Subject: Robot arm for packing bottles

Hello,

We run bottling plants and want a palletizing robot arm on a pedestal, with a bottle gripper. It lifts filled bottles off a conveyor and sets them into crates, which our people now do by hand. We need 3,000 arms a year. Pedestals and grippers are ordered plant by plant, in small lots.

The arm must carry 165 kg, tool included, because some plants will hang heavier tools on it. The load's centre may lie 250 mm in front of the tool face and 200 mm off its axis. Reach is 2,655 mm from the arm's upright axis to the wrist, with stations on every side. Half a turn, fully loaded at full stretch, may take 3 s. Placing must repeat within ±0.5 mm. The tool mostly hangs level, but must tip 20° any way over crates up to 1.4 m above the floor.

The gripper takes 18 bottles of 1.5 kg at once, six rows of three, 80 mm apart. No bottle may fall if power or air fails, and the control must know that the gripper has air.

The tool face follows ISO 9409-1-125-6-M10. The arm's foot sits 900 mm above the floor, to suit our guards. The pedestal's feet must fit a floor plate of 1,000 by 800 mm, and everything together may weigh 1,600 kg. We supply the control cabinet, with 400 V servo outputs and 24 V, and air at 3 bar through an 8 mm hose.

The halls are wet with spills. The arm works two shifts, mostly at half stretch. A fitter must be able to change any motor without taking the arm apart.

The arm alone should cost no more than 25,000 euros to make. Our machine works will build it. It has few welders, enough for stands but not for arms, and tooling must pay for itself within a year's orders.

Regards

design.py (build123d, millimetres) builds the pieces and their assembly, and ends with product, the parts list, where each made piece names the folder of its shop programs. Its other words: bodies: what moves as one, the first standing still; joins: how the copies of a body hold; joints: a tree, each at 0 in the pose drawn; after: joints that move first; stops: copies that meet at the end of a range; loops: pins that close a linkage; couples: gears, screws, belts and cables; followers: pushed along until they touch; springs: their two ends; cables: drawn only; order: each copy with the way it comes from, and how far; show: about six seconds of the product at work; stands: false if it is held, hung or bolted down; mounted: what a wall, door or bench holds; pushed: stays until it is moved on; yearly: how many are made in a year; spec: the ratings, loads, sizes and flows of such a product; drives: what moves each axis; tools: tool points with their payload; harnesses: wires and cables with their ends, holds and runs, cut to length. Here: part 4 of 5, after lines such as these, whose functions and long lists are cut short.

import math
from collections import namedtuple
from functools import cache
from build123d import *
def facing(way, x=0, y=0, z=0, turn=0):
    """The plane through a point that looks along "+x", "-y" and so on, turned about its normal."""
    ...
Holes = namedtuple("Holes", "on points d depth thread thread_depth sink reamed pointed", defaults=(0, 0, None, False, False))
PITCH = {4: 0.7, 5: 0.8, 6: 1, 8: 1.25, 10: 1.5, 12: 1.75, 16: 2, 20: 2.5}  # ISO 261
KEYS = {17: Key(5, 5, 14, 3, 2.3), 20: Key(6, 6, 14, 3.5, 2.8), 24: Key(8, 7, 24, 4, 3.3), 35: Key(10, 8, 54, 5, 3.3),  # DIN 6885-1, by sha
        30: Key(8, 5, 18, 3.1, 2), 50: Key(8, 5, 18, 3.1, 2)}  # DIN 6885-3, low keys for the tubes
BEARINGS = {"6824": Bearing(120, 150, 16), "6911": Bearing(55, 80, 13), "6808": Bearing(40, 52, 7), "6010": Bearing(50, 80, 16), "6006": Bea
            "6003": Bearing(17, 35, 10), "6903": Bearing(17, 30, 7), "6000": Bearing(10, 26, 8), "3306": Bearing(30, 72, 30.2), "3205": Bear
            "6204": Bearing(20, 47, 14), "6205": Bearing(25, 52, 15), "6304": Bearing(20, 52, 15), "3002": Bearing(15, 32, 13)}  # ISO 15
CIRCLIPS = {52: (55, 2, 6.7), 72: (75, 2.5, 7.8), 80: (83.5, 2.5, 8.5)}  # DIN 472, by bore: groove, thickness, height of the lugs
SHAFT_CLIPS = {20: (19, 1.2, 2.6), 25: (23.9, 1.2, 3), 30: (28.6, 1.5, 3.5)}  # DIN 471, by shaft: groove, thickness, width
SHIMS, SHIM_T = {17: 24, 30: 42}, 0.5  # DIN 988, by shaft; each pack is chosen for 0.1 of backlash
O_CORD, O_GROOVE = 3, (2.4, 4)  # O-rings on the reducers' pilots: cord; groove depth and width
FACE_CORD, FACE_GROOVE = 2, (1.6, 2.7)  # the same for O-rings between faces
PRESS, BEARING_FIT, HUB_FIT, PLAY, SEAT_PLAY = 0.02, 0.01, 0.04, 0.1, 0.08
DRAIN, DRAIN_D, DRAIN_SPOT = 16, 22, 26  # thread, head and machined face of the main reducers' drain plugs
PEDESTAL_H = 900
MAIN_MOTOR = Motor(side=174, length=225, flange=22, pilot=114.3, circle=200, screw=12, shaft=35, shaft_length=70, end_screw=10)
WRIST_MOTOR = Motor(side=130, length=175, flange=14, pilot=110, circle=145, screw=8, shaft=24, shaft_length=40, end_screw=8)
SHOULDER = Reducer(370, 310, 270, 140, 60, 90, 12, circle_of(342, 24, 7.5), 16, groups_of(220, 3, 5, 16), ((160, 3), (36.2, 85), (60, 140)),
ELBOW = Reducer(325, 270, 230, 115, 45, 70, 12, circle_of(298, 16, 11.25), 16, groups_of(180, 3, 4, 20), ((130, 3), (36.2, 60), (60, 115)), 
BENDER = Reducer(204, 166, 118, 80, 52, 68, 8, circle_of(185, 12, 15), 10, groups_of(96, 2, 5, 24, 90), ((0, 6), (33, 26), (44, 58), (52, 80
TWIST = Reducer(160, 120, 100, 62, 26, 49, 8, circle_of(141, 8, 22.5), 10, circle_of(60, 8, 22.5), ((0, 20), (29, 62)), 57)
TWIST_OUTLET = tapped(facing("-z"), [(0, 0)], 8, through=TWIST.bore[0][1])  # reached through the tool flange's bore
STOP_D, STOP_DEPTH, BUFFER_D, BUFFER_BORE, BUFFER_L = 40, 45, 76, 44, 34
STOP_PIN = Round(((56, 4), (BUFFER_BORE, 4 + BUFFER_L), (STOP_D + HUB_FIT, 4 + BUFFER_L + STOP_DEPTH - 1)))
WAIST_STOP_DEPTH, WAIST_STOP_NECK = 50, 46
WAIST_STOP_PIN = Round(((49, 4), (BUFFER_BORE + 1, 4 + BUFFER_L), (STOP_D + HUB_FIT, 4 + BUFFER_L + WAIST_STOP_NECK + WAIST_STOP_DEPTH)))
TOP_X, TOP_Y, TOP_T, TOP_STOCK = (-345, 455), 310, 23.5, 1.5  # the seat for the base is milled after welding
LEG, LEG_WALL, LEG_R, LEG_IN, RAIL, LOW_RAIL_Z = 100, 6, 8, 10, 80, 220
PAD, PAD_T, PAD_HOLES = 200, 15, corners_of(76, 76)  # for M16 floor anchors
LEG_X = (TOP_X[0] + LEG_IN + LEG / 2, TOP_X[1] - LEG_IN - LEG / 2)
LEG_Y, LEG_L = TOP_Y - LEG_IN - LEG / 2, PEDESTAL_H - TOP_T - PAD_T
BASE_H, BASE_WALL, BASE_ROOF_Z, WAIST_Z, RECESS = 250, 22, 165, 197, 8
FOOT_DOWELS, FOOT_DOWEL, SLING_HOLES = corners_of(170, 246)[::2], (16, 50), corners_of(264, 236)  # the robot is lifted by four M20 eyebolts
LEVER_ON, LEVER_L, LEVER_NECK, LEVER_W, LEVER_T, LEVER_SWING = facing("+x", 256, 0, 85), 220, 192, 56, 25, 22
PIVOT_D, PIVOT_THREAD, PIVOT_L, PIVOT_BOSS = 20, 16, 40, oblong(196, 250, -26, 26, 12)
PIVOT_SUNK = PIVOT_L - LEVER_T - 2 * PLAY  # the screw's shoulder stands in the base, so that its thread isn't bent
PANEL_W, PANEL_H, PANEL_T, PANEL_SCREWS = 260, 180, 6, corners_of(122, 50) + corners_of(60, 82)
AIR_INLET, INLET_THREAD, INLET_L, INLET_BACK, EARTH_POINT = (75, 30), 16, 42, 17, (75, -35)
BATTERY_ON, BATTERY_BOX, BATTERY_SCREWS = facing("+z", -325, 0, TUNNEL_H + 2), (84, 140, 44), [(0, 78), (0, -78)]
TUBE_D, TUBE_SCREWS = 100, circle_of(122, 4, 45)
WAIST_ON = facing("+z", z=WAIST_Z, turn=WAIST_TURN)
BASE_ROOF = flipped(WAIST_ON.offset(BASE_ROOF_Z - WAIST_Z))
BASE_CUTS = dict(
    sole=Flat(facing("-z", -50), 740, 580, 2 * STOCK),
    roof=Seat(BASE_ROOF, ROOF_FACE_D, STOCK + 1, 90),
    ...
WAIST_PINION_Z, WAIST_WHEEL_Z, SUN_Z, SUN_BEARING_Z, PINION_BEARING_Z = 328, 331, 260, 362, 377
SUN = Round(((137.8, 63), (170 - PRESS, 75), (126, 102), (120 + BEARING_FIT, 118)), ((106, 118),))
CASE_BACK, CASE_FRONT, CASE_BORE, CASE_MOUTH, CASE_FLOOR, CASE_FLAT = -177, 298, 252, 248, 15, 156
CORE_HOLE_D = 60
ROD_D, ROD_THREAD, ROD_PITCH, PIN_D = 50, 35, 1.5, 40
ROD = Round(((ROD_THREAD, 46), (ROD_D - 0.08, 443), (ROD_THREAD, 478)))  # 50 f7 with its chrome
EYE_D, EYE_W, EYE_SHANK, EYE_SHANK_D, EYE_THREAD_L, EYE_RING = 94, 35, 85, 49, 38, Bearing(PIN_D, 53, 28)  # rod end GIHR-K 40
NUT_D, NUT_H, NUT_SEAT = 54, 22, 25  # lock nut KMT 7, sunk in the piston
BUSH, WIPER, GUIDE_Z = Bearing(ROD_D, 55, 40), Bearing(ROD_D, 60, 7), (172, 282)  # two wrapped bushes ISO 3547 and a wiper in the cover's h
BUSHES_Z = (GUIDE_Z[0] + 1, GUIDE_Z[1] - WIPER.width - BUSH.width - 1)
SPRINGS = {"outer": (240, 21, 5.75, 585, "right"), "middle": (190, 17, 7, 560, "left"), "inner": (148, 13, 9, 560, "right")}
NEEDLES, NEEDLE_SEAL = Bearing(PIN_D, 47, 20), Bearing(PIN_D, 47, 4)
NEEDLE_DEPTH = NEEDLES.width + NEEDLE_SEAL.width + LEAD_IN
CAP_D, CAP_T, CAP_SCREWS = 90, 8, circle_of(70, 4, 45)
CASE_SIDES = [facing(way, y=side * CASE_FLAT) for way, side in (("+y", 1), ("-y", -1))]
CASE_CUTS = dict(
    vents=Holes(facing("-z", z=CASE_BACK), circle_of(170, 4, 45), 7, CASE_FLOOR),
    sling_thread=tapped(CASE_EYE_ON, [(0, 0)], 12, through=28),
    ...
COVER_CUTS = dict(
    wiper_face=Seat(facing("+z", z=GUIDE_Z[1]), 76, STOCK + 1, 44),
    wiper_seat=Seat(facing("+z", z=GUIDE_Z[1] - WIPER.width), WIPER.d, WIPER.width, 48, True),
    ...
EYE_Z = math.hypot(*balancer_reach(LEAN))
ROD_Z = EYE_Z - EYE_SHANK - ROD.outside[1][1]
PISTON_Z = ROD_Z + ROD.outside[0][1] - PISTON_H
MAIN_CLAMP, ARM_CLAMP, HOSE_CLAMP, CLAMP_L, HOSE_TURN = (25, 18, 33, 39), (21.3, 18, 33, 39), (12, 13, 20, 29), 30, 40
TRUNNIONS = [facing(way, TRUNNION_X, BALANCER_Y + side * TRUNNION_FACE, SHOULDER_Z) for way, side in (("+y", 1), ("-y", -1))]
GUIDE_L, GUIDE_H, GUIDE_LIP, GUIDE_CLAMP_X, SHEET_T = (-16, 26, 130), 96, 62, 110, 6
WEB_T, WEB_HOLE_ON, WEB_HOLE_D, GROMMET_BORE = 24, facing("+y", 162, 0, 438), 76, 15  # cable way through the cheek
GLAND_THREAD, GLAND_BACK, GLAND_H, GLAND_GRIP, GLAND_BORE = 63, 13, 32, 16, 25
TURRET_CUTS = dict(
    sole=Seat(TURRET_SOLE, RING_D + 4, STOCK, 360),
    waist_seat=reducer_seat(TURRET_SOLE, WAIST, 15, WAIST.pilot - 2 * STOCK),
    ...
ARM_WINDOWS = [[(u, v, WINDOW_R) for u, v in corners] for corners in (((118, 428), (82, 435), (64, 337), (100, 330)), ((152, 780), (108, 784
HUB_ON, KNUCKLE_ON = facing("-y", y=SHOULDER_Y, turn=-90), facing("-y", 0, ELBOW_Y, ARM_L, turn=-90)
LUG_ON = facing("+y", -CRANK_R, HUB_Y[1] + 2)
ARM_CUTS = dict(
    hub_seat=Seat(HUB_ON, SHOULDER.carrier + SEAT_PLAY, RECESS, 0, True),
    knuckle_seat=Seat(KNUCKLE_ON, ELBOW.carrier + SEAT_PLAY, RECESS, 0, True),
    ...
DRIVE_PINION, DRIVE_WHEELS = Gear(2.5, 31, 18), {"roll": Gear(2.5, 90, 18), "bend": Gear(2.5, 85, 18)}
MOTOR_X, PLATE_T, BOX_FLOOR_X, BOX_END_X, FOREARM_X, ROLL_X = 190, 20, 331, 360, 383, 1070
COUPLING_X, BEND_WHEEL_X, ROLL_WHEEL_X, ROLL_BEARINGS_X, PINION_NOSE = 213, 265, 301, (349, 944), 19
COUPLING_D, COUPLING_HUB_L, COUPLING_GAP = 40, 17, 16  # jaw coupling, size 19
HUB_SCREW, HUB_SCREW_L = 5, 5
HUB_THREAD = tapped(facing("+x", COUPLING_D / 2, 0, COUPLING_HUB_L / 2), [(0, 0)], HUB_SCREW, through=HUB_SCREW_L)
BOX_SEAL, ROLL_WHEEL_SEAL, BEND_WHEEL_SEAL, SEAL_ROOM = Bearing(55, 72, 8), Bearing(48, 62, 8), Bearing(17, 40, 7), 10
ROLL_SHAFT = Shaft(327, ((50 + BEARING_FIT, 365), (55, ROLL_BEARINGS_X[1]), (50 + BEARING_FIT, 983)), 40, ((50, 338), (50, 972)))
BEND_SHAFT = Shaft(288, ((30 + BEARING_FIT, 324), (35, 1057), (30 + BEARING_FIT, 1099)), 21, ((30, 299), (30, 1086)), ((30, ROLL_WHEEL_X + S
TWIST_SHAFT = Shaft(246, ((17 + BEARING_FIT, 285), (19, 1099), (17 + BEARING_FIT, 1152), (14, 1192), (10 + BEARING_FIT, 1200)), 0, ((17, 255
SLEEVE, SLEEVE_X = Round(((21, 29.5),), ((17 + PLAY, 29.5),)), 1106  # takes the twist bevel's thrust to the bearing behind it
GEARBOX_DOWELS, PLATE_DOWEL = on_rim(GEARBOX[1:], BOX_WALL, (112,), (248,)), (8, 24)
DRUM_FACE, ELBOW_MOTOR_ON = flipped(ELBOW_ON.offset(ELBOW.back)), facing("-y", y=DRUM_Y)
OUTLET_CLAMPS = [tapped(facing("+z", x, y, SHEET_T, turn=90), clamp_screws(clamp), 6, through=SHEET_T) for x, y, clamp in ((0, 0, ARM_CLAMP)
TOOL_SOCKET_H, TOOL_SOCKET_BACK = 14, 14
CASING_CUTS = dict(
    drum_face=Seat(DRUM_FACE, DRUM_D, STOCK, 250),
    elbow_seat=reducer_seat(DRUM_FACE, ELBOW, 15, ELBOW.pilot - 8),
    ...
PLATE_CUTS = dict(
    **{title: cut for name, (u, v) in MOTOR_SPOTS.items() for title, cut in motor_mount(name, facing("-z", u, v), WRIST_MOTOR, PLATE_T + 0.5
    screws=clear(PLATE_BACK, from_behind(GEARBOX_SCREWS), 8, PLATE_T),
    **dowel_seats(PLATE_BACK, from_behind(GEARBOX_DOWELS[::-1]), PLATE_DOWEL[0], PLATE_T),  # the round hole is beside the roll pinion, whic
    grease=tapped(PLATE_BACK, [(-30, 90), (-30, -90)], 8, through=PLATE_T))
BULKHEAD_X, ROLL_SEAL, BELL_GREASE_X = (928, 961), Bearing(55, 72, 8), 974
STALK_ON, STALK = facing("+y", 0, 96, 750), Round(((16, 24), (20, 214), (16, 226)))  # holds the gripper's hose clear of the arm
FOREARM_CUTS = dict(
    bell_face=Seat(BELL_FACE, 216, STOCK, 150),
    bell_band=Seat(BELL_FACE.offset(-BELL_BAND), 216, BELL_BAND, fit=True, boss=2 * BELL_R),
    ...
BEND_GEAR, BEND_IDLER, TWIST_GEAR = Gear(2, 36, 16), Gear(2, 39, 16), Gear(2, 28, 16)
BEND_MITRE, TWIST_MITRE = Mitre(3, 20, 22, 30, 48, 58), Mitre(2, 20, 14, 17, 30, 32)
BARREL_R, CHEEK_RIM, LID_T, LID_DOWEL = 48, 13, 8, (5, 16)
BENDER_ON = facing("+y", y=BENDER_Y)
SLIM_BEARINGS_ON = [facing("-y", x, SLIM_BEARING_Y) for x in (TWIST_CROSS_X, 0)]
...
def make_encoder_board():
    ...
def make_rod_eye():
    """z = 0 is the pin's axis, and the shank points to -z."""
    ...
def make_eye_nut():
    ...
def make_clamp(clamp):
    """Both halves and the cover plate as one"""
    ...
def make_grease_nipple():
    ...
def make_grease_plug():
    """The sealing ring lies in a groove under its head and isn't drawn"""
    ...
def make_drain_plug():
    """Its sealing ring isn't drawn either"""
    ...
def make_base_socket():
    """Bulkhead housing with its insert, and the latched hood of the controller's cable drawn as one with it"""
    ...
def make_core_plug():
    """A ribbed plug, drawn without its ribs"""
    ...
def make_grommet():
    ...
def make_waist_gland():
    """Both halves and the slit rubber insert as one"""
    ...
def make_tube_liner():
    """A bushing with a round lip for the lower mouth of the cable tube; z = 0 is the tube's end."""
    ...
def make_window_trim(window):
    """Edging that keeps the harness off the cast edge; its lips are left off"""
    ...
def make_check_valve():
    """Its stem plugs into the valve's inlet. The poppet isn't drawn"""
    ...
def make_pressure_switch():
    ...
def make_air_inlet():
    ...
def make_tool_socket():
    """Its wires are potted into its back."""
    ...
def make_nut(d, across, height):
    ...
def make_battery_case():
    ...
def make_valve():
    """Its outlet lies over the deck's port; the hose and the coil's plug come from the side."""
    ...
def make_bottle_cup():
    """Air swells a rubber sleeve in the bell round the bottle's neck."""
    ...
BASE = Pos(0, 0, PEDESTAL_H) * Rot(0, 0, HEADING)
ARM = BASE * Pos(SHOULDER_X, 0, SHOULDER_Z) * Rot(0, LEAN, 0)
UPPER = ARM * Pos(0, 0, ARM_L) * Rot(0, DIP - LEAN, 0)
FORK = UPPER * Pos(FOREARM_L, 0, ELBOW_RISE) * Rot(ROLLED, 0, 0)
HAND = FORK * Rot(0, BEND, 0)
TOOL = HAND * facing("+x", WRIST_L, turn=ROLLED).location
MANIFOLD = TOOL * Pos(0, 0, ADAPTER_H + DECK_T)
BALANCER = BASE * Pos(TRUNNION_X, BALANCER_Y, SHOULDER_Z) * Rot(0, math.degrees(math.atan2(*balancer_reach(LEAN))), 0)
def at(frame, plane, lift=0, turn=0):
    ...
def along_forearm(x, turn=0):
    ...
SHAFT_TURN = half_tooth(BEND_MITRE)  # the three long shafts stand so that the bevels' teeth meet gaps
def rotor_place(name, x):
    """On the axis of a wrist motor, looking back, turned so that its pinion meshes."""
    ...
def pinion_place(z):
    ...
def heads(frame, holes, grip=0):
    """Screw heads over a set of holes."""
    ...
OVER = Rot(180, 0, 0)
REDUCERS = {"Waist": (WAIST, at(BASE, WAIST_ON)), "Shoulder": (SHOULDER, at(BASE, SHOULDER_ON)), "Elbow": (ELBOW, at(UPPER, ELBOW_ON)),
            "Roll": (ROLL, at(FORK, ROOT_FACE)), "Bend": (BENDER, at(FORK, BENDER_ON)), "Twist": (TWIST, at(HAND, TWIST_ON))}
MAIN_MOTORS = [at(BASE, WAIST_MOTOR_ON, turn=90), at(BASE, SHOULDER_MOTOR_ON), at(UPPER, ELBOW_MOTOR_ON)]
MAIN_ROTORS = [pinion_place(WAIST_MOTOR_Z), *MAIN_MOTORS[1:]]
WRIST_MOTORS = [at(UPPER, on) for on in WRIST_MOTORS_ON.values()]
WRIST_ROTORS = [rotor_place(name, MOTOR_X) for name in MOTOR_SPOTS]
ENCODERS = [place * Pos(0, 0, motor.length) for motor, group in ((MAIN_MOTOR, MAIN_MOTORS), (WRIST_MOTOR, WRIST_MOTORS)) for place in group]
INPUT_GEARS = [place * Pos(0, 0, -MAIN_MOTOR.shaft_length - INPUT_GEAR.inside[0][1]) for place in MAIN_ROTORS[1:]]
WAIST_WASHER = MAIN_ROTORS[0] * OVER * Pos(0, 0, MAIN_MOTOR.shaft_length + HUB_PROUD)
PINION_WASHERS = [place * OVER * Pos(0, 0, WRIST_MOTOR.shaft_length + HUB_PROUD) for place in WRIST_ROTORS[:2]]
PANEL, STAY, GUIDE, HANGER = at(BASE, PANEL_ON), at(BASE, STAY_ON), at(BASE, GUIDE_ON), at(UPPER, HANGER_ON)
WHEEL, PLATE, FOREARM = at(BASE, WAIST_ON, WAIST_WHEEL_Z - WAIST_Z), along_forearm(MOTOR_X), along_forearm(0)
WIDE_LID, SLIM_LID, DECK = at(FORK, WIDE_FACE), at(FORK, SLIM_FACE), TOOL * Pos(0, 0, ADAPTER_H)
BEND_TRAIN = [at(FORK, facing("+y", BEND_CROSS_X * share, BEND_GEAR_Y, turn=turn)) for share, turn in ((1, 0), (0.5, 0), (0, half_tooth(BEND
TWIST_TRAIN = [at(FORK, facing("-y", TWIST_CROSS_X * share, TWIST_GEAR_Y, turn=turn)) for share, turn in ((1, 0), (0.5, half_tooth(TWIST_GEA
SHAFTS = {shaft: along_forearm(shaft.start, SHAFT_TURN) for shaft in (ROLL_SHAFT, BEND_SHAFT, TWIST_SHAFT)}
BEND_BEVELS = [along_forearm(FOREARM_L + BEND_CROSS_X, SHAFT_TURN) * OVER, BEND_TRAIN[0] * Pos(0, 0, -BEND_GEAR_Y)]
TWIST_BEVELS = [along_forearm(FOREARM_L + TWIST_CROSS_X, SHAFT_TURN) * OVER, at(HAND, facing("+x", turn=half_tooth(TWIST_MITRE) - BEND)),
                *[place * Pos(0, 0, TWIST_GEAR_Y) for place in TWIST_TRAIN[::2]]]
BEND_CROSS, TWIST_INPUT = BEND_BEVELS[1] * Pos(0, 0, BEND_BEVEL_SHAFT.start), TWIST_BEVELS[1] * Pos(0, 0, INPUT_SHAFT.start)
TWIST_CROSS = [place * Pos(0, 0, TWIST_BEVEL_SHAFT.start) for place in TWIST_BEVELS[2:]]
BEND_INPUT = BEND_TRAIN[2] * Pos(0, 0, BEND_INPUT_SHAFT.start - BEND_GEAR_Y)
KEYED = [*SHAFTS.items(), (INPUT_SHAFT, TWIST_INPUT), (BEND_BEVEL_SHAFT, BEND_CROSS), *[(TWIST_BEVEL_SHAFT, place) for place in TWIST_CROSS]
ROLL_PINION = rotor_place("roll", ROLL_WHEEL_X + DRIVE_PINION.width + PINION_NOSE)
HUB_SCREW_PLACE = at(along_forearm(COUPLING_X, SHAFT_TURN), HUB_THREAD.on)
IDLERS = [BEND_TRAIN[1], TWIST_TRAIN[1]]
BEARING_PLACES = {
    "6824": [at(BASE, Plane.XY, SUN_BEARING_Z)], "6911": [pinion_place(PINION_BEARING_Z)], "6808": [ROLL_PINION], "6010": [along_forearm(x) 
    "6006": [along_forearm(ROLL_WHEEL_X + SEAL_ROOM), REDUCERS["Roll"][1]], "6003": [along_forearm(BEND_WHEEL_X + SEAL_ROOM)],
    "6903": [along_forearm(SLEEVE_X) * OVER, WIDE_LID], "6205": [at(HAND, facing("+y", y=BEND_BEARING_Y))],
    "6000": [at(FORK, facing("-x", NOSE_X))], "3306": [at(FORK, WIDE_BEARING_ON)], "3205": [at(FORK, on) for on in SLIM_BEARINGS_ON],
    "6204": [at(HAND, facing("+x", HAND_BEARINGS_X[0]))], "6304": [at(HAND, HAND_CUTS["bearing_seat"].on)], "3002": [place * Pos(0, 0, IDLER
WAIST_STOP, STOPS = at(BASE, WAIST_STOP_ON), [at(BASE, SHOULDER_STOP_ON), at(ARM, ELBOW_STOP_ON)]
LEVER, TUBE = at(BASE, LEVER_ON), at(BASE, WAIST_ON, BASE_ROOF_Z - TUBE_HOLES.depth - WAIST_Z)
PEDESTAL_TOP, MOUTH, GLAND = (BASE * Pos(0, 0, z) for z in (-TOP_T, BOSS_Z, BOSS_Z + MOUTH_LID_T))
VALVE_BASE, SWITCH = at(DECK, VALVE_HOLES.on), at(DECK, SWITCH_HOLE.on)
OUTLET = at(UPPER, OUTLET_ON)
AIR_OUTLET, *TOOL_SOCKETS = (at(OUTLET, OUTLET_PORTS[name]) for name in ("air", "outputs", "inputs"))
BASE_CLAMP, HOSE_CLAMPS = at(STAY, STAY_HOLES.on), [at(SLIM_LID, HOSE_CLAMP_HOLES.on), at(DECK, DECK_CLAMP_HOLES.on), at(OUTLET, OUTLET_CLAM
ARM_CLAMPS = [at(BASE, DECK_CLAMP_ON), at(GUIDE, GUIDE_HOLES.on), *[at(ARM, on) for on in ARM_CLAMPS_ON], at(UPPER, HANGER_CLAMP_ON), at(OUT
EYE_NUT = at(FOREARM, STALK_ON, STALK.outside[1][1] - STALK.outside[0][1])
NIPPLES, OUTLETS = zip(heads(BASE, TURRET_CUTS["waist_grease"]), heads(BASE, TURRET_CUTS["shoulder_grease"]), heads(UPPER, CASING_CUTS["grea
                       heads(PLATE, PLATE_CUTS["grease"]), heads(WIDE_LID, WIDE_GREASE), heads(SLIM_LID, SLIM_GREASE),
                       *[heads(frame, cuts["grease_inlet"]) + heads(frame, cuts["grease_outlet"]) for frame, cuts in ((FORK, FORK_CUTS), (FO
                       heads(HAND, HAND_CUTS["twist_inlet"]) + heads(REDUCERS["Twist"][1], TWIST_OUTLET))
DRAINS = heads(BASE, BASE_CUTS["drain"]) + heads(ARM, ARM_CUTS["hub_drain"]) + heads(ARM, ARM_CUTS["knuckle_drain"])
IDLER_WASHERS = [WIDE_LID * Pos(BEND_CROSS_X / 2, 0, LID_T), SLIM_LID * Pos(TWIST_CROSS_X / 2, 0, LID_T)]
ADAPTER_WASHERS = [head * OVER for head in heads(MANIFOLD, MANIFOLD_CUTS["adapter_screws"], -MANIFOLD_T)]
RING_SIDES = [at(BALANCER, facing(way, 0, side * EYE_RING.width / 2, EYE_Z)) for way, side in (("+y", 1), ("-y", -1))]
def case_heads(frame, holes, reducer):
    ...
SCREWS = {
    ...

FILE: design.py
    "Twist case screw": (8, 35, case_heads(HAND, HAND_CUTS["twist_screws"], TWIST)),
    "Flange screw": (10, 25, heads(TOOL * OVER, FLANGE_CUTS["carrier_screws"])),
    "Tool screw": (10, 35, heads(TOOL * Pos(0, 0, -ADAPTER_RIM), ADAPTER_CUTS["tool_screws"])),
    "Adapter screw": (10, 50, [place * Pos(0, 0, ADAPTER_WASHER.width) for place in ADAPTER_WASHERS]),
    "Deck screw": (6, 18, heads(MANIFOLD, MANIFOLD_CUTS["deck_screws"], DECK_T)),
    "Valve screw": (5, 16, heads(DECK, VALVE_HOLES, 10)),
    "Skirt screw": (6, 12, heads(MANIFOLD, MANIFOLD_CUTS["skirt_screws_0"], SKIRT_T) + heads(MANIFOLD, MANIFOLD_CUTS["skirt_screws_1"], SKIRT_T))}


def spread(piece, where):
    return [place * piece for place in where]


def screws(name):
    d, length, where = SCREWS[name]
    return spread(make_screw(d, length), where)


def keys(size):
    return spread(make_key(size), [at(place, seat.on) for shaft, place in KEYED for (d, _), seat in zip(shaft.keys, key_seats(shaft)) if KEYS[d] == KEYS[size]])


def dowels(size, frame, *sets):
    """They stand half their length out of their holes."""
    return spread(make_dowel(*size), [place for holes in sets for place in heads(frame, holes, -size[1] / 2)])


def shims(mitre, bevels):
    return spread(ring(mitre.bore + PLAY, SHIMS[mitre.bore], SHIM_T), [place * Pos(0, 0, mitre.back) for place in bevels])


def reducer_part(name, make, *cuts):
    reducer, place = REDUCERS[name]
    return place * make(reducer, *cuts)


def carrier_ring(name):
    reducer, place = REDUCERS[name]
    return place * OVER * make_face_ring(reducer.face_ring)


def shaft_clips(*seats):
    """Each lies against a bearing: its name, its copy, and whether the clip is beyond it or before it."""
    bore = BEARINGS[seats[0][0]].bore
    return spread(make_shaft_clip(bore), [BEARING_PLACES[name][k - 1] * Pos(0, 0, BEARINGS[name].width if beyond else -SHAFT_CLIPS[bore][1]) for name, k, beyond in seats])


RAIL_HEIGHTS = (-TOP_T - LEG / 2, LOW_RAIL_Z - PEDESTAL_H)
LEG_SPOTS = [(x, y) for x in LEG_X for y in (LEG_Y, -LEG_Y)]

if __name__ == "__main__":
    assembly = Compound(children=[
        *spread(make_pedestal_foot(), [BASE * Pos(x, y, -PEDESTAL_H) for x, y in LEG_SPOTS]),  # Pedestal foot
        *spread(make_pedestal_leg(), [BASE * Pos(x, y, PAD_T - PEDESTAL_H) for x, y in LEG_SPOTS]),  # Pedestal leg
        *spread(make_long_rail(), [at(BASE, facing("+x", LEG_X[0] + LEG / 2, y, z)) for z in RAIL_HEIGHTS for y in (LEG_Y, -LEG_Y)]),  # Long rail
        *spread(make_cross_rail(), [at(BASE, facing("+y", x, LEG / 2 - LEG_Y, z)) for z in RAIL_HEIGHTS for x in LEG_X]),  # Cross rail
        PEDESTAL_TOP * make_pedestal_top(),  # Pedestal top-1
        at(PEDESTAL_TOP, HATCH_HOLES.on) * make_hand_hole_cover(),  # Hand hole cover-1
        BASE * make_base(),  # Base-1
        *spread(make_dowel(*FOOT_DOWEL), [BASE * Pos(x, y, -TOP_T) for x, y in FOOT_DOWELS]),  # Foot dowel
        LEVER * Pos(0, 0, PLAY) * Rot(0, 0, LEVER_SWING) * make_stop_lever(),  # Stop lever-1
        LEVER * Pos(0, 0, -PIVOT_SUNK) * make_lever_screw(),  # Lever screw-1
        WAIST_STOP * Pos(0, 0, WAIST_STOP_PIN.outside[-1][1] - WAIST_STOP_DEPTH) * OVER * make_waist_stop_pin(),  # Waist stop pin-1
        *spread(make_stop_pin(), [place * Pos(0, 0, STOP_PIN.outside[1][1]) * OVER for place in STOPS]),  # Stop pin
        *spread(make_stop_buffer(), [*STOPS, WAIST_STOP * Pos(0, 0, WAIST_STOP_NECK)]),  # Stop buffer
        TUBE * make_cable_tube(),  # Cable tube-1
        TUBE * OVER * make_tube_liner(),  # Tube liner-1
        MOUTH * make_mouth_lid(),  # Mouth lid-1
        GLAND * make_waist_gland(),  # Waist gland-1
        MOUTH * OVER * make_nut(GLAND_THREAD, 75, 7),  # Gland nut-1
        at(BASE, BASE_ROOF) * make_face_ring(TUBE_D),  # Tube O-ring-1
        STAY * make_cable_stay(),  # Cable stay-1
        BASE_CLAMP * make_clamp(MAIN_CLAMP),  # Base clamp-1
        PANEL * make_connector_panel(),  # Connector panel-1
        *spread(make_base_socket(), [at(PANEL, holes.on) for holes in PANEL_HOLES[:2]]),  # Base socket
        PANEL * Pos(*AIR_INLET, PANEL_T) * make_air_inlet(),  # Air inlet-1
        PANEL * Pos(*AIR_INLET) * OVER * make_nut(INLET_THREAD, 19, 5),  # Inlet nut-1
        PANEL * Pos(*EARTH_POINT, PANEL_T) * make_nut(6, 10, 5.2),  # Earth nut-1
        at(BASE, BATTERY_ON) * make_battery_case(),  # Battery case-1
        reducer_part("Waist", make_reducer_case),  # Waist reducer case-1
        reducer_part("Waist", make_reducer_carrier),  # Waist reducer carrier-1
        at(BASE, WAIST_ON, SUN_Z - WAIST_Z) * turned(SUN, SUN_HOLES),  # Waist reducer input-1
        reducer_part("Waist", make_o_ring),  # Waist O-ring-1
        carrier_ring("Waist"),  # Waist face O-ring-1
        WHEEL * make_waist_wheel(),  # Waist wheel-1
        pinion_place(WAIST_PINION_Z) * make_waist_pinion(),  # Waist pinion-1
        WAIST_WASHER * ring(10.5, 42, 5),  # Waist pinion washer-1
        BASE * make_turret(),  # Turret-1
        at(BASE, TURRET_CUTS["seal_seat"].on) * ring(TUBE_D, 125, 12),  # Tube seal-1
        at(BASE, WEB_HOLE_ON, -WEB_T - 4) * make_grommet(),  # Grommet-1
        GUIDE * make_cable_guide(),  # Cable guide-1
        *spread(make_clamp(ARM_CLAMP), ARM_CLAMPS),  # Arm clamp
        *spread(make_motor_frame(MAIN_MOTOR), MAIN_MOTORS),  # Main motor frame
        *spread(make_motor_stator(MAIN_MOTOR), MAIN_MOTORS),  # Main motor stator
        *spread(make_motor_brake(MAIN_MOTOR), MAIN_MOTORS),  # Main motor brake
        *spread(make_motor_rotor(MAIN_MOTOR), MAIN_ROTORS),  # Main motor rotor
        *spread(make_face_ring(MAIN_MOTOR.pilot), MAIN_MOTORS),  # Main pilot O-ring
        *spread(make_motor_frame(WRIST_MOTOR), WRIST_MOTORS),  # Wrist motor frame
        *spread(make_motor_stator(WRIST_MOTOR), WRIST_MOTORS),  # Wrist motor stator
        *spread(make_motor_brake(WRIST_MOTOR), WRIST_MOTORS),  # Wrist motor brake
        *spread(make_motor_rotor(WRIST_MOTOR), WRIST_ROTORS),  # Wrist motor rotor
        *spread(make_face_ring(WRIST_MOTOR.pilot), WRIST_MOTORS),  # Wrist pilot O-ring
        *spread(make_encoder_cap(), ENCODERS),  # Encoder cap
        *spread(make_encoder_board(), ENCODERS),  # Encoder board
        reducer_part("Shoulder", make_reducer_case),  # Shoulder reducer case-1

        at(ARM, HUB_ON) * make_reducer_carrier(SHOULDER),  # Shoulder reducer carrier-1
        INPUT_GEARS[0] * make_input_gear(),  # Shoulder reducer input-1
        reducer_part("Shoulder", make_o_ring),  # Shoulder O-ring-1
        carrier_ring("Shoulder"),  # Shoulder face O-ring-1
        ARM * make_lower_arm(),  # Lower arm-1
        ARM * make_window_trim(ARM_WINDOWS[0]),  # Low window trim-1
        ARM * make_window_trim(ARM_WINDOWS[1]),  # High window trim-1
        BALANCER * make_balancer_case(),  # Balancer case-1
        BALANCER * Pos(0, 0, CASE_BACK) * make_core_plug(),  # Core plug-1
        BALANCER * make_balancer_cover(),  # Balancer cover-1
        *spread(ring(*BUSH), [BALANCER * Pos(0, 0, z) for z in BUSHES_Z]),  # Rod bush
        at(BALANCER, COVER_CUTS["wiper_seat"].on) * ring(*WIPER),  # Rod wiper-1
        BALANCER * Pos(0, 0, ROD_Z) * make_balancer_rod(),  # Balancer rod-1
        BALANCER * Pos(0, 0, PISTON_Z) * make_piston(),  # Piston-1
        BALANCER * Pos(0, 0, PISTON_Z + NUT_SEAT) * OVER * ring(ROD_THREAD, NUT_D, NUT_H),  # Rod nut-1
        BALANCER * Pos(0, 0, spring_span("outer")[0]) * make_outer_spring(),  # Outer spring-1
        BALANCER * Pos(0, 0, spring_span("middle")[0]) * make_middle_spring(),  # Middle spring-1
        BALANCER * Pos(0, 0, spring_span("inner")[0]) * make_inner_spring(),  # Inner spring-1
        BALANCER * Pos(0, 0, EYE_Z) * make_rod_eye(),  # Rod eye-1
        RING_SIDES[0] * OVER * ring(*EYE_RING),  # Rod eye ring-1
        *spread(make_eye_spacer(), RING_SIDES),  # Eye spacer
        at(ARM, LUG_ON, CAP_T) * OVER * make_rod_pin(),  # Rod pin-1
        *spread(ring(*NEEDLES), [at(BALANCER, on, -NEEDLE_DEPTH) for on in CASE_SIDES]),  # Trunnion bearing
        *spread(ring(*NEEDLE_SEAL), [at(BALANCER, on, NEEDLES.width - NEEDLE_DEPTH) for on in CASE_SIDES]),  # Trunnion seal
        *spread(make_trunnion_pin(), [at(BASE, on, CAP_T) * OVER for on in TRUNNIONS]),  # Trunnion pin
        reducer_part("Elbow", make_reducer_case),  # Elbow reducer case-1
        at(ARM, KNUCKLE_ON) * make_reducer_carrier(ELBOW),  # Elbow reducer carrier-1
        INPUT_GEARS[1] * make_input_gear(),  # Elbow reducer input-1
        reducer_part("Elbow", make_o_ring),  # Elbow O-ring-1
        carrier_ring("Elbow"),  # Elbow face O-ring-1
        UPPER * make_elbow_casing(),  # Elbow casing-1
        at(UPPER, ELBOW_MOTOR_ON) * make_fan_guard(),  # Fan guard-1
        HANGER * make_cable_hanger(),  # Cable hanger-1
        OUTLET * make_outlet_bracket(),  # Outlet bracket-1
        AIR_OUTLET * make_air_inlet(),  # Air outlet-1
        AIR_OUTLET * Pos(0, 0, -SHEET_T) * OVER * make_nut(INLET_THREAD, 19, 5),  # Inlet nut-2
        TOOL_SOCKETS[0] * make_tool_socket(),  # Tool socket-1
        TOOL_SOCKETS[1] * make_tool_socket(),  # Sensor socket-1
        *spread(make_nut(INLET_THREAD, 19, 4), [place * Pos(0, 0, -SHEET_T) * OVER for place in TOOL_SOCKETS]),  # Socket nut
        PLATE * make_motor_plate(),  # Motor plate-1
        *dowels(PLATE_DOWEL, UPPER, CASING_CUTS["plate_dowels"]),  # Plate dowel
        ROLL_PINION * make_roll_pinion(),  # Roll pinion-1
        rotor_place("bend", BEND_WHEEL_X + DRIVE_PINION.width) * make_bend_pinion(),  # Bend pinion-1
        *spread(ring(8.4, 30, 4), PINION_WASHERS),  # Pinion washer
        *spread(make_screw(8, 16), [place * Pos(0, 0, 4) for place in PINION_WASHERS]),  # Pinion screw
        along_forearm(ROLL_WHEEL_X, SHAFT_TURN) * make_roll_wheel(),  # Roll wheel-1
        along_forearm(BEND_WHEEL_X, SHAFT_TURN) * make_bend_wheel(),  # Bend wheel-1
        at(UPPER, CASING_CUTS["seal_seat"].on) * ring(*BOX_SEAL),  # Gearbox seal-1
        along_forearm(ROLL_WHEEL_X) * ring(*ROLL_WHEEL_SEAL),  # Roll wheel seal-1
        along_forearm(BEND_WHEEL_X) * ring(*BEND_WHEEL_SEAL),  # Bend wheel seal-1
        along_forearm(COUPLING_X, SHAFT_TURN) * make_coupling_hub(WRIST_MOTOR.shaft, 60, HUB_THREAD),  # Motor hub-1
        HUB_SCREW_PLACE * make_set_screw(HUB_SCREW, HUB_SCREW_L),  # Hub set screw-1
        along_forearm(COUPLING_X + COUPLING_HUB_L, SHAFT_TURN) * make_coupling_spider(),  # Coupling spider-1
        along_forearm(TWIST_SHAFT.start + COUPLING_HUB_L, SHAFT_TURN) * OVER * make_coupling_hub(17, 0),  # Shaft hub-1
        SHAFTS[ROLL_SHAFT] * make_roll_shaft(),  # Roll shaft-1
        SHAFTS[BEND_SHAFT] * make_bend_shaft(),  # Bend shaft-1
        SHAFTS[TWIST_SHAFT] * make_twist_shaft(),  # Twist shaft-1
        along_forearm(SLEEVE_X) * make_shaft_sleeve(),  # Shaft sleeve-1
        *keys(30),  # Tube key
        *keys(17),  # Shaft key
        *keys(20),  # Gear key
        FOREARM * make_forearm(),  # Forearm-1
        at(FOREARM, FOREARM_CUTS["seal_seat"].on) * ring(*ROLL_SEAL),  # Roll shaft seal-1
        at(FOREARM, STALK_ON, -STALK.outside[0][1]) * make_hose_stalk(),  # Hose stalk-1
        EYE_NUT * make_eye_nut(),  # Hose eye-1
        reducer_part("Roll", make_reducer_case),  # Roll reducer case-1
        reducer_part("Roll", make_reducer_carrier),  # Roll reducer carrier-1
        along_forearm(ROLL_X - 40, SHAFT_TURN) * OVER * make_roll_input(),  # Roll reducer input-1
        reducer_part("Roll", make_o_ring),  # Roll O-ring-1
        carrier_ring("Roll"),  # Roll face O-ring-1
        FORK * make_wrist_fork(),  # Wrist fork-1
        at(FORK, FORK_CUTS["nose_seat"].on) * ring(NOSE_SHIM.bore, NOSE_SHIM.d - PLAY, NOSE_SHIM.width),  # Nose shim-1
        *spread(make_mitre(BEND_MITRE), BEND_BEVELS),  # Bend bevel pinion
        *shims(BEND_MITRE, BEND_BEVELS),  # Bend shim
        BEND_CROSS * make_bend_bevel_shaft(),  # Bend bevel shaft-1
        *spread(make_mitre(TWIST_MITRE), TWIST_BEVELS),  # Twist bevel pinion
        *shims(TWIST_MITRE, TWIST_BEVELS),  # Twist shim
        *spread(make_twist_bevel_shaft(), TWIST_CROSS),  # Twist bevel shaft
        at(FORK, SLIM_BEARINGS_ON[1]) * OVER * make_cheek_seal(),  # Cheek seal-1
        *spread(make_bend_gear(), BEND_TRAIN[::2]),  # Bend gear
        *spread(make_twist_gear(), TWIST_TRAIN[::2]),  # Twist gear
        BEND_TRAIN[1] * make_bend_idler(),  # Bend idler-1
        TWIST_TRAIN[1] * make_twist_idler(),  # Twist idler-1
        *spread(make_idler_pin(), IDLERS),  # Idler pin
        *spread(ring(*IDLER_RING), [place * Pos(0, 0, BEND_IDLER.width) for place in IDLERS]),  # Idler ring
        *spread(ring(8.4, 24, 2), IDLER_WASHERS),  # Idler washer
        *dowels(LID_DOWEL, FORK, FORK_CUTS["wide_dowels"], FORK_CUTS["slim_dowels"]),  # Lid dowel
        WIDE_LID * make_wide_lid(),  # Wide lid-1
        WIDE_LID * Pos(0, 0, LID_T) * make_bearing_cover(),  # Bearing cover-1
        SLIM_LID * make_slim_lid(),  # Slim lid-1
        *spread(make_clamp(HOSE_CLAMP), HOSE_CLAMPS),  # Hose clamp
        reducer_part("Bend", make_reducer_case),  # Bend reducer case-1
        at(HAND, BENDER_ON) * make_reducer_carrier(BENDER, BENDER_CIRCLIP),  # Bend reducer carrier-1
        BEND_INPUT * drive_shaft(BEND_INPUT_SHAFT),  # Bend reducer input-1
        reducer_part("Bend", make_o_ring),  # Bend O-ring-1
        carrier_ring("Bend"),  # Bend face O-ring-1
        HAND * make_wrist_housing(),  # Wrist housing-1
        at(HAND, HAND_CUTS["seal_seat"].on) * ring(45, 62, 8),  # Wrist seal-1
        reducer_part("Twist", make_reducer_case),  # Twist reducer case-1
        reducer_part("Twist", make_reducer_carrier, TWIST_OUTLET),  # Twist reducer carrier-1
        TWIST_INPUT * drive_shaft(INPUT_SHAFT),  # Twist reducer input-1
        at(HAND, facing("+x", SPACER_X)) * make_bearing_spacer(),  # Bearing spacer-1
        reducer_part("Twist", make_o_ring),  # Twist O-ring-1
        TOOL * OVER * make_tool_flange(),  # Tool flange-1
        TOOL * Pos(*TOOL_DOWEL[0], -12) * make_dowel(10, 24),  # Tool dowel-1
        TOOL * Pos(0, 0, -ADAPTER_RIM) * make_gripper_adapter(),  # Gripper adapter-1
        *spread(make_dowel(*GRIPPER_DOWEL), [DECK * Pos(u, v, -DOWEL_DEPTH) for u, v in ADAPTER_DOWELS]),  # Gripper dowel
        *spread(ring(*ADAPTER_WASHER), ADAPTER_WASHERS),  # Adapter washer
        DECK * make_gripper_deck(),  # Gripper deck-1
        DECK * Pos(0, 0, DECK_T - (GASKET_T - GASKET_SQUEEZED) / 2) * make_manifold_gasket(),  # Manifold gasket-1
        MANIFOLD * make_manifold(),  # Manifold-1
        *spread(make_gripper_skirt(), [MANIFOLD, MANIFOLD * Rot(0, 0, 180)]),  # Gripper skirt
        *spread(make_bottle_cup(), [MANIFOLD * Pos(u, v, MANIFOLD_T) for u, v in CUPS]),  # Bottle cup
        VALVE_BASE * make_valve(),  # Gripper valve-1
        at(VALVE_BASE, VALVE_PORTS["port"]) * make_check_valve(),  # Check valve-1
        SWITCH * make_pressure_switch(),  # Pressure switch-1
        *spread(make_grease_nipple(), [*NIPPLES, *[at(BASE, on, CAP_T) for on in TRUNNIONS]]),  # Grease nipple
        *spread(make_grease_plug(), OUTLETS),  # Grease plug
        *spread(make_drain_plug(), DRAINS),  # Drain plug
        at(UPPER, CASING_CUTS["circlip"].on) * make_circlip(80),  # Circlip 80-1
        at(FORK, FORK_CUTS["wide_circlip"].on) * make_circlip(72),  # Circlip 72-1
        *spread(make_circlip(52), [at(FORK, FORK_CUTS["slim_circlip_0"].on), at(FORK, FORK_CUTS["slim_circlip_1"].on), at(HAND, HAND_CUTS["circlip"].on),
                                   at(at(HAND, BENDER_ON), BENDER_CIRCLIP.on)]),  # Circlip 52
        *shaft_clips(("6006", 1, False), ("6006", 2, False), ("3306", 1, True)),  # Circlip 30
        *shaft_clips(("3205", 1, True), ("3205", 2, True), ("6205", 1, True)),  # Circlip 25
        *shaft_clips(("6204", 1, False)),  # Circlip 20
        *spread(make_inner_ring("6824"), BEARING_PLACES["6824"]),  # Bearing 6824 inner
        *spread(make_outer_ring("6824"), BEARING_PLACES["6824"]),  # Bearing 6824 outer
        *spread(make_inner_ring("6911"), BEARING_PLACES["6911"]),  # Bearing 6911 inner
        *spread(make_outer_ring("6911"), BEARING_PLACES["6911"]),  # Bearing 6911 outer
        *spread(make_inner_ring("6808"), BEARING_PLACES["6808"]),  # Bearing 6808 inner
        *spread(make_outer_ring("6808"), BEARING_PLACES["6808"]),  # Bearing 6808 outer
        *spread(make_inner_ring("6010"), BEARING_PLACES["6010"]),  # Bearing 6010 inner
        *spread(make_outer_ring("6010"), BEARING_PLACES["6010"]),  # Bearing 6010 outer
        *spread(make_inner_ring("6006"), BEARING_PLACES["6006"]),  # Bearing 6006 inner
        *spread(make_outer_ring("6006"), BEARING_PLACES["6006"]),  # Bearing 6006 outer
        *spread(make_inner_ring("6003"), BEARING_PLACES["6003"]),  # Bearing 6003 inner
        *spread(make_outer_ring("6003"), BEARING_PLACES["6003"]),  # Bearing 6003 outer
        *spread(make_inner_ring("6903"), BEARING_PLACES["6903"]),  # Bearing 6903 inner
        *spread(make_outer_ring("6903"), BEARING_PLACES["6903"]),  # Bearing 6903 outer
        *spread(make_inner_ring("6000"), BEARING_PLACES["6000"]),  # Bearing 6000 inner
        *spread(make_outer_ring("6000"), BEARING_PLACES["6000"]),  # Bearing 6000 outer
        *spread(make_inner_ring("3306"), BEARING_PLACES["3306"]),  # Bearing 3306 inner
        *spread(make_outer_ring("3306"), BEARING_PLACES["3306"]),  # Bearing 3306 outer
        *spread(make_inner_ring("3205"), BEARING_PLACES["3205"]),  # Bearing 3205 inner
        *spread(make_outer_ring("3205"), BEARING_PLACES["3205"]),  # Bearing 3205 outer
        *spread(make_inner_ring("6204"), BEARING_PLACES["6204"]),  # Bearing 6204 inner
        *spread(make_outer_ring("6204"), BEARING_PLACES["6204"]),  # Bearing 6204 outer
        *spread(make_inner_ring("6205"), BEARING_PLACES["6205"]),  # Bearing 6205 inner
        *spread(make_outer_ring("6205"), BEARING_PLACES["6205"]),  # Bearing 6205 outer
        *spread(make_inner_ring("6304"), BEARING_PLACES["6304"]),  # Bearing 6304 inner
        *spread(make_outer_ring("6304"), BEARING_PLACES["6304"]),  # Bearing 6304 outer
        *spread(make_inner_ring("3002"), BEARING_PLACES["3002"]),  # Bearing 3002 inner
        *spread(make_outer_ring("3002"), BEARING_PLACES["3002"]),  # Bearing 3002 outer
        *screws("Foot screw"),  # Foot screw
        *screws("Waist carrier screw"),  # Waist carrier screw
        *screws("Tube screw"),  # Tube screw
        *screws("Hand hole screw"),  # Hand hole screw
        *screws("Mouth screw"),  # Mouth screw
        *screws("Stay screw"),  # Stay screw
        *screws("Base clamp screw"),  # Base clamp screw
        *screws("Panel screw"),  # Panel screw
        *screws("Socket screw"),  # Socket screw
        *screws("Earth screw"),  # Earth screw
        *screws("Battery screw"),  # Battery screw
        *screws("Waist case screw"),  # Waist case screw
        *screws("Wheel screw"),  # Wheel screw
        *screws("Waist pinion screw"),  # Waist pinion screw
        *screws("Main motor screw"),  # Main motor screw
        *screws("Wrist motor screw"),  # Wrist motor screw
        *screws("Encoder screw"),  # Encoder screw
        *screws("Draw bolt"),  # Draw bolt
        *screws("Shoulder case screw"),  # Shoulder case screw
        *screws("Shoulder carrier screw"),  # Shoulder carrier screw
        *screws("Trunnion screw"),  # Trunnion screw
        *screws("Rod pin screw"),  # Rod pin screw
        *screws("Cover screw"),  # Cover screw
        *screws("Guide screw"),  # Guide screw
        *screws("Arm clamp screw"),  # Arm clamp screw
        *screws("Elbow case screw"),  # Elbow case screw
        *screws("Elbow carrier screw"),  # Elbow carrier screw
        *screws("Forearm screw"),  # Forearm screw
        *screws("Plate screw"),  # Plate screw
        *screws("Guard screw"),  # Guard screw
        *screws("Hanger screw"),  # Hanger screw
        *screws("Outlet screw"),  # Outlet screw
        *screws("Roll case screw"),  # Roll case screw
        *screws("Roll carrier screw"),  # Roll carrier screw
        *screws("Bend case screw"),  # Bend case screw
        *screws("Bend carrier screw"),  # Bend carrier screw
        *screws("Idler screw"),  # Idler screw
        *screws("Wide lid screw"),  # Wide lid screw
        *screws("Bearing cover screw"),  # Bearing cover screw
        *screws("Slim lid screw"),  # Slim lid screw
        *screws("Hose clamp screw"),  # Hose clamp screw
        *screws("Twist case screw"),  # Twist case screw
        *screws("Flange screw"),  # Flange screw
        *screws("Tool screw"),  # Tool screw
        *screws("Adapter screw"),  # Adapter screw
        *screws("Deck screw"),  # Deck screw
        *screws("Valve screw"),  # Valve screw
        *screws("Skirt screw"),  # Skirt screw
    ])


# The product

def point(frame, x=0, y=0, z=0):
    return [round(v, 3) for v in (frame * Pos(x, y, z)).position]


def way(frame, x=0, y=0, z=0):
    return [round(v, 6) for v in ((frame * Pos(x, y, z)).position - frame.position).normalized()]


def one(*names):
    """The first copy of each piece, unless a copy is named."""
    return [name if name.rpartition("-")[2].isdigit() else f"{name}-1" for name in names]


def each(name, first=1, count=0):
    """Copies in a row; all of a set of screws if no count is given."""
    return [f"{name}-{first + k}" for k in range(count or len(SCREWS[name][2]))]


def threads(*sets):
    return [{"male": False, "d": holes.thread, "pitch": PITCH[holes.thread], "from": point(place), "to": point(place, z=-holes.thread_depth)}
            for holes in sets if isinstance(holes, Holes) and holes.thread for place in places(holes)]


def thread(d, start, end, male=True, pitch=0):
    return [{"male": male, "d": d, "pitch": pitch or PITCH[d], "from": [0, 0, start], "to": [0, 0, end]}]


def end_threads(shape, pitch=0):
    (d, first), (_, second), (_, length) = shape.outside
    return thread(d, 0, first, pitch=pitch) + thread(d, second, length, pitch=pitch)


YELLOW, DARK, BLACK = "#f0c800 paint", "#2c2f31 paint", "#1a1a1c paint"
IRON, MILD, GEAR_STEEL, ALLOY, ALUMINIUM = "ductile iron", "mild steel S235", "case-hardening steel 16MnCr5", "alloy steel 42CrMo4", "aluminium 6061-T6"
SPRING_NAMES = [f"{name.title()} spring" for name in SPRINGS]
MADE = {
    **{name: (MILD, DARK, []) for name in ("Pedestal foot", "Pedestal leg", "Long rail", "Cross rail")},
    "Pedestal top": (MILD, DARK, threads(TOP_HOLES, HATCH_HOLES)),
    "Hand hole cover": (MILD, DARK, []),
    "Mouth lid": (MILD, BLACK, []),
    "Base": ("cast iron", DARK, threads(*BASE_CUTS.values())),
    "Turret": (IRON, YELLOW, threads(*TURRET_CUTS.values())),
    "Lower arm": (IRON, YELLOW, threads(*ARM_CUTS.values())),
    "Balancer case": (IRON, YELLOW, threads(*CASE_CUTS.values())),
    "Balancer cover": (IRON, YELLOW, []),
    "Piston": (IRON, "blackened steel", []),
    "Elbow casing": (IRON, YELLOW, threads(*CASING_CUTS.values())),
    "Forearm": ("aluminium A356", YELLOW, threads(*FOREARM_CUTS.values())),
    "Wrist fork": (IRON, YELLOW, threads(*FORK_CUTS.values())),
    "Wrist housing": (IRON, YELLOW, threads(*HAND_CUTS.values())),
    "Motor plate": (ALUMINIUM, YELLOW, threads(*PLATE_CUTS.values())),
    "Wide lid": (MILD, YELLOW, threads(*WIDE_LID_CUTS)),
    "Bearing cover": (MILD, YELLOW, []),
    "Slim lid": (MILD, YELLOW, threads(*SLIM_LID_CUTS)),
    "Fan guard": (ALUMINIUM, YELLOW, []),
    "Cable guide": (MILD, YELLOW, threads(GUIDE_HOLES)),
    "Cable hanger": (MILD, YELLOW, threads(HANGER_HOLES)),
    "Cable stay": (MILD, "zinc steel", threads(STAY_HOLES)),
    "Outlet bracket": (MILD, "zinc steel", threads(*OUTLET_CLAMPS)),
    "Connector panel": (MILD, "zinc steel", threads(*PANEL_HOLES)),
    **{name: ("steel C45", "blackened steel", []) for name in ("Cable tube", "Eye spacer", "Stop lever", "Shaft sleeve", "Bearing spacer")},
    "Balancer rod": (ALLOY, "chrome", end_threads(ROD, ROD_PITCH)),
    "Hose stalk": (ALLOY, "blackened steel", end_threads(STALK)),
    **{name: ("spring steel", "blackened steel", []) for name in SPRING_NAMES},
    "Rod pin": (ALLOY, "blackened steel", []),
    "Stop pin": (ALLOY, "blackened steel", threads(PULLER_THREAD)),
    "Waist stop pin": ("structural steel S355", "blackened steel", threads(WAIST_PULLER_THREAD)),
    "Idler pin": (ALLOY, "blackened steel", threads(IDLER_THREAD)),
    "Trunnion pin": (GEAR_STEEL, "blackened steel", threads(TRUNNION_GREASE)),
    **{name: (ALLOY, "steel", []) for name in ("Roll shaft", "Bend shaft", "Twist shaft", "Bend bevel shaft", "Twist bevel shaft")},
    **{name: (GEAR_STEEL, "steel", []) for name in ("Waist wheel", "Waist pinion", "Roll pinion", "Bend pinion", "Roll wheel", "Bend wheel", "Bend gear", "Twist gear", "Bend idler", "Twist idler")},
    "Tool flange": (ALLOY, "blackened steel", threads(*FLANGE_CUTS.values())),
    "Gripper adapter": (ALUMINIUM, "#26282a anodised aluminium", threads(*ADAPTER_CUTS.values())),
    "Gripper deck": (ALUMINIUM, "#70766c anodised aluminium", threads(VALVE_HOLES, DECK_CLAMP_HOLES, SWITCH_HOLE)),
    "Manifold": (ALUMINIUM, "anodised aluminium", threads(*MANIFOLD_CUTS.values())),
    "Manifold gasket": ("rubber NBR", "black rubber", []),
    "Gripper skirt": (MILD, BLACK, [])}


def bought(name, finish="steel", material="steel", kg=0, tapped_holes=()):
    return {"bought": name, "finish": finish, "material": material} | ({"grams": 1000 * kg} if kg else {}) | ({"threads": tapped_holes} if tapped_holes else {})


# Reducers with their main bearings and lip seals: catalogue class, rated torque, and the kilograms of case, carrier and input gear
REDUCER_UNITS = {"Waist": ("RV-320C hollow", 3136, 33, 43, 4), "Shoulder": ("RV-550F", 5390, 25, 41, 1.2), "Elbow": ("RV-500N", 4900, 21, 33, 1.2),
                 "Roll": ("RV-100N hollow", 1000, 5, 8, 0.6), "Bend": ("RV-100N", 1000, 7.4, 6.2, 0.4), "Twist": ("RV-50N", 490, 3.5, 3.5, 0.4)}

MOTOR_UNITS = {"Main": (MAIN_MOTOR, "AC servo motor 400 V 16 A 5.5 kW 30 Nm 4000 rpm with 90 V brake holding 45 Nm", (8, 11, 3.5, 6.5)),
               "Wrist": (WRIST_MOTOR, "AC servo motor 400 V 7 A 2.5 kW 12 Nm 4000 rpm with 90 V brake", (3.2, 4.2, 1.8, 2.3))}
ROD_END = "rod end GIHR-K 40 UK-2RS, M35 x 1.5, hard chrome on PTFE fabric, sealed"  # it runs dry, as the springs never let go of it
SEALED = ("6911", "6010", "6006", "6003", "6903", "3205")  # greased for life
WIDE_PLAY = ("6006", "6903", "3002")  # clearance group C3, since two tight rings would close the normal one
SOCKET_CODES = {"Tool socket": "B", "Sensor socket": "A"}  # IEC 61076-2-101, for the outputs and the inputs
BOUGHT = {
    **{f"{axis} reducer {part}": bought(f"cycloidal reducer, class {unit[0]}, {unit[1]} Nm {REDUCERS[axis][0].ratio}:1, sealed, with main bearing", "blackened steel", kg=kg, tapped_holes=holes)
       for axis, unit in REDUCER_UNITS.items()
       for part, kg, holes in zip(("case", "carrier", "input"), unit[2:], ([], threads(carrier_holes(REDUCERS[axis][0])) + threads(TWIST_OUTLET) * (axis == "Twist"), threads(SUN_HOLES) * (axis == "Waist")))},
    **{f"{size} motor {part}": bought(name, finish, kg=kg, tapped_holes=holes)
       for size, (motor, name, masses) in MOTOR_UNITS.items()
       for part, finish, kg, holes in zip(("frame", "stator", "brake", "rotor"), (BLACK, "copper", "zinc steel", "steel"), masses, (threads(encoder_holes(motor)), [], [], threads(shaft_end_hole(motor))))},
    "Encoder cap": bought("absolute serial encoder 5 V", "#c0281e plastic", "PBT-GF30", 0.3),
    "Encoder board": bought("absolute serial encoder 5 V", "green plastic", "FR4", 0.03),
    **{f"{axis} bevel pinion": bought(f"mitre gear, module {mitre.module}, {mitre.teeth} teeth, case-hardened and lapped, bore {mitre.bore} with keyway")
       for axis, mitre in (("Bend", BEND_MITRE), ("Twist", TWIST_MITRE))},
    **{f"{axis} shim": bought(f"shim ring DIN 988 {bore} x {SHIMS[bore]} x {SHIM_T}") for axis, bore in (("Bend", BEND_MITRE.bore), ("Twist", TWIST_MITRE.bore))},
    **{f"{side} hub": bought("backlash-free jaw coupling, size 19 compact, 21 Nm", "aluminium", "aluminium", tapped_holes=threads(HUB_THREAD) * (side == "Motor"))
       for side in ("Motor", "Shaft")},
    "Hub set screw": {"bought": f"ISO4026 M{HUB_SCREW}x{HUB_SCREW_L} with thread lock", "finish": "blackened steel"},
    "Coupling spider": bought("spider of a jaw coupling, size 19, 98 Shore A", "#c0281e plastic", "polyurethane rubber"),
    **{f"Bearing {name} {race}": bought(f"ball bearing {name}{'-2RS' * (name in SEALED)}{' C3' * (name in WIDE_PLAY)} {size.bore} x {size.d} x {size.width}")
       for name, size in BEARINGS.items() for race in ("inner", "outer")},
    **{f"Circlip {bore}": bought(f"circlip DIN 472 {bore}", "blackened steel", "spring steel") | {"flexible": True} for bore in CIRCLIPS},
    **{f"Circlip {shaft}": bought(f"circlip DIN 471 {shaft}", "blackened steel", "spring steel") | {"flexible": True} for shaft in SHAFT_CLIPS},
    **{f"{name} O-ring": bought(f"O-ring NBR {bore:g} x {FACE_CORD}", "black rubber", "rubber NBR")
       for name, bore in (("Main pilot", MAIN_MOTOR.pilot), ("Wrist pilot", WRIST_MOTOR.pilot), ("Tube", TUBE_D),
                          *[(f"{axis} face", reducer.face_ring) for axis, (reducer, _) in REDUCERS.items() if reducer.face_ring])},
    **{f"{axis} O-ring": bought(f"O-ring NBR {reducer.pilot - 5} x {O_CORD}", "black rubber", "rubber NBR") for axis, (reducer, _) in REDUCERS.items()},
    "Tube seal": bought("shaft seal NBR 100 x 125 x 12", "black rubber", "rubber NBR"),
    "Wrist seal": bought("shaft seal NBR 45 x 62 x 8", "black rubber", "rubber NBR"),
    **{f"{name} seal": bought("shaft seal NBR {} x {} x {}".format(*size), "black rubber", "rubber NBR")
       for name, size in (("Roll shaft", ROLL_SEAL), ("Gearbox", BOX_SEAL), ("Roll wheel", ROLL_WHEEL_SEAL), ("Bend wheel", BEND_WHEEL_SEAL), ("Trunnion", NEEDLE_SEAL),
                          ("Cheek", CHEEK_SEAL))},
    "Rod wiper": bought("rod wiper NBR 50 x 60 x 7", "black rubber", "rubber NBR"),
    "Rod bush": bought("self-lubricating wrapped bush ISO 3547 50 x 55 x 40, PTFE-lined, 50 H9 when pressed in", "bronze"),
    "Stop buffer": bought(f"buffer sleeve, polyurethane 90 Shore A, {BUFFER_BORE} x {BUFFER_D} x {BUFFER_L}", "black rubber", "polyurethane rubber"),
    "Lever screw": bought(f"shoulder screw ISO 7379 {PIVOT_D} x {PIVOT_L}, M{PIVOT_THREAD}", "blackened steel", tapped_holes=thread(PIVOT_THREAD, 0, -27)),
    "Trunnion bearing": bought("needle bearing HK 4020"),
    "Rod eye": bought(ROD_END, "blackened steel", tapped_holes=thread(ROD_THREAD, -EYE_SHANK, EYE_THREAD_L - EYE_SHANK, False, ROD_PITCH)),  # its two clamping screws are left off
    "Rod eye ring": bought(ROD_END),
    "Rod nut": bought("lock nut KMT 7, M35 x 1.5", tapped_holes=thread(ROD_THREAD, 0, NUT_H, False, ROD_PITCH)),
    "Idler washer": bought("washer ISO 7093 8.4 x 24 x 2", "blackened steel"),
    "Nose shim": bought("shim ring DIN 988 {} x {} x {}".format(*NOSE_SHIM)),
    "Idler ring": bought("support ring DIN 988 15 x 21 x 2"),
    "Earth nut": {"bought": "ISO4032 M6"},
    "Grease plug": bought("screw plug M8 with flange head and captive NBR seal", "blackened steel", tapped_holes=thread(8, 0, -7)),  # taken out while greasing, to let the old grease go
    "Drain plug": bought(f"screw plug M{DRAIN} with flange head and captive NBR seal", "blackened steel", tapped_holes=thread(DRAIN, 0, -12)),
    "Core plug": bought(f"ribbed plug for a {CORE_HOLE_D} mm hole", "#f0c800 plastic", "LDPE"),
    "Adapter washer": bought("washer ISO 7089 10.5 x 20 x 2, 300 HV", "blackened steel"),
    "Waist pinion washer": bought("shaft end washer 10.5 x 42 x 5"),
    "Pinion washer": bought("shaft end washer 8.4 x 30 x 4"),
    "Pinion screw": {"bought": "ISO4762 M8x16 with thread lock", "finish": "blackened steel"},
    "Tube key": bought("parallel key DIN 6885-3 8 x 5 x 18"),
    "Shaft key": bought("parallel key DIN 6885-1 5 x 5 x 14"),
    "Gear key": bought("parallel key DIN 6885-1 6 x 6 x 14"),
    **{f"{name} dowel": {"bought": f"ISO2338 {d}x{length}"} for name, (d, length) in (("Foot", FOOT_DOWEL), ("Plate", PLATE_DOWEL), ("Lid", LID_DOWEL), ("Gripper", GRIPPER_DOWEL))},
    "Tool dowel": {"bought": "ISO2338 10x24"},
    "Base clamp": bought(f"two-part cable clamp DIN 3015 {MAIN_CLAMP[0]} mm", "black plastic", "PA6"),
    "Arm clamp": bought(f"two-part cable clamp DIN 3015 {ARM_CLAMP[0]} mm", "#f0c800 plastic", "PA6"),
    "Hose clamp": bought(f"two-part cable clamp DIN 3015 {HOSE_CLAMP[0]} mm", "#1c3a6e plastic", "PA6"),
    "Grommet": bought(f"split cable grommet for a {WEB_HOLE_D} mm hole", "black rubber", "rubber CR"),
    "Tube liner": bought("push-in cable bushing for an 88 mm hole", "black plastic", "PA6"),
    **{f"{name} window trim": bought("edge protection strip, cut to length", "black rubber", "rubber EPDM") for name in ("Low", "High")},
    "Hose eye": bought("eye nut DIN 582 M16", "blackened steel", tapped_holes=thread(16, 0, 13, False)),
    "Grease nipple": bought("grease nipple DIN 71412 M8", "zinc steel", tapped_holes=thread(8, 0, -5.5)),
    "Base socket": bought("heavy-duty connector 24B, modular insert 690 V, with hood", "#a8acae paint", "aluminium", 0.8),
    **{f"Air {end}": bought("bulkhead push-in fitting 8 mm, M16 x 1", "nickel", "brass", tapped_holes=thread(INLET_THREAD, 0, -INLET_BACK, pitch=1)) for end in ("inlet", "outlet")},
    **{socket: bought(f"panel socket M12, {code}-coded, 4 poles, IP67, M16 x 1.5", "nickel", "brass", tapped_holes=thread(INLET_THREAD, 0, -TOOL_SOCKET_BACK, pitch=1.5))
       for socket, code in SOCKET_CODES.items()},
    "Socket nut": bought("lock nut M16 x 1.5", "nickel", "brass", tapped_holes=thread(INLET_THREAD, 0, 4, False, 1.5)),
    "Waist gland": bought(f"split cable gland M{GLAND_THREAD} x 1.5 with a {GLAND_BORE} mm insert", "black plastic", "PA6", tapped_holes=thread(GLAND_THREAD, 0, -GLAND_BACK, pitch=1.5)),
    "Gland nut": bought(f"lock nut M{GLAND_THREAD} x 1.5", "black plastic", "PA6", tapped_holes=thread(GLAND_THREAD, 0, 7, False, 1.5)),
    "Inlet nut": bought("bulkhead nut M16 x 1", "nickel", "brass", tapped_holes=thread(INLET_THREAD, 0, 5, False, 1)),
    "Battery case": bought("battery case with four alkaline D cells, 6 V, and 1 A fuse", "#8c8a90 plastic", "ABS", 0.75),
    "Gripper valve": bought("3/2 solenoid valve 24 V 2 W, normally open, sub-base type with its seal", "#b4c8b0 paint", "aluminium", 0.5),  # the cups hold on if the power fails
    "Check valve": bought("non-return valve, 8 mm stem and 8 mm push-in fitting", "nickel", "brass"),
    "Pressure switch": bought("pressure switch 24 V, closes above 2.5 bar, M5 with sealing ring, M8 plug", "nickel", "brass", tapped_holes=thread(5, 0, -5)),
    "Bottle cup": bought("pneumatic bottle gripper cup, M16 stem with sealing ring", "#1a1a1c anodised aluminium", "aluminium", 0.22, thread(CUP_STEM, 0, -CUP_STEM)),
    **{name: {"bought": f"ISO4762 M{d}x{length}", "finish": "blackened steel"} for name, (d, length, _) in SCREWS.items()}}


def motor_parts(axis):
    """The copies of the motor of an axis (1 to 6): frame, stator, brake, rotor."""
    return [f"{'Main' if axis <= 3 else 'Wrist'} motor {part}-{(axis - 1) % 3 + 1}" for part in ("frame", "stator", "brake", "rotor")]


def motor_screws(axis):
    return each(f"{'Main' if axis <= 3 else 'Wrist'} motor screw", (axis - 1) % 3 * 4 + 1, 4)


def encoder_parts(axis):
    return [f"Encoder cap-{axis}", f"Encoder board-{axis}"]


def pilot_ring(axis):
    return f"{'Main' if axis <= 3 else 'Wrist'} pilot O-ring-{(axis - 1) % 3 + 1}"


def motor_body(axis):
    return motor_parts(axis)[:3] + [pilot_ring(axis)] + motor_screws(axis) + encoder_parts(axis) + each("Encoder screw", 4 * axis - 3, 4)


def clamp_parts(k):
    return [f"Arm clamp-{k}", *each("Arm clamp screw", 2 * k - 1, 2)]


def grease_parts(*rooms):
    return [f"Grease {part}-{k}" for k in rooms for part in ("nipple", "plug")]


def stop_parts(k):
    return [f"Stop pin-{k}", f"Stop buffer-{k}"]


def all_of(*names):
    return [copy for name in names for copy in each(name)]


BODIES = {
    "base": one("Base"),
    "stop lever": one("Stop lever"),
    "turret": one("Turret", "Waist reducer case", "Waist O-ring", "Tube seal", "Bearing 6824 outer", "Shoulder reducer case", "Shoulder O-ring", "Bearing 6911 outer", "Cable guide", "Grommet")
    + one("Waist stop pin", "Stop buffer-3", "Mouth lid", "Waist gland", "Gland nut")
    + each("Trunnion pin", 1, 2) + each("Grease nipple", 11, 2) + grease_parts(1, 2) + stop_parts(1) + motor_body(1) + motor_body(2) + clamp_parts(1) + clamp_parts(2)
    + all_of("Waist case screw", "Shoulder case screw", "Trunnion screw", "Guide screw", "Mouth screw"),
    "waist wheel": one("Waist wheel", "Waist reducer input", "Bearing 6824 inner") + each("Wheel screw"),
    "waist rotor": one("Main motor rotor-1", "Waist pinion", "Waist pinion washer", "Waist pinion screw", "Bearing 6911 inner"),
    "shoulder rotor": one("Main motor rotor-2", "Shoulder reducer input", "Draw bolt-1"),
    "lower arm": one("Lower arm", "Shoulder reducer carrier", "Elbow reducer carrier", "Rod pin", "Rod eye ring", "Low window trim", "High window trim") + each("Eye spacer", 1, 2)
    + one("Shoulder face O-ring", "Elbow face O-ring") + each("Drain plug", 2, 2) + clamp_parts(3) + clamp_parts(4) + stop_parts(2) + all_of("Shoulder carrier screw", "Elbow carrier screw", "Rod pin screw"),
    "balancer": one("Balancer case", "Balancer cover", "Rod wiper", "Core plug", *SPRING_NAMES) + each("Rod bush", 1, 2) + each("Trunnion seal", 1, 2) + each("Trunnion bearing", 1, 2) + each("Cover screw"),
    "balancer rod": one("Balancer rod", "Piston", "Rod nut", "Rod eye"),
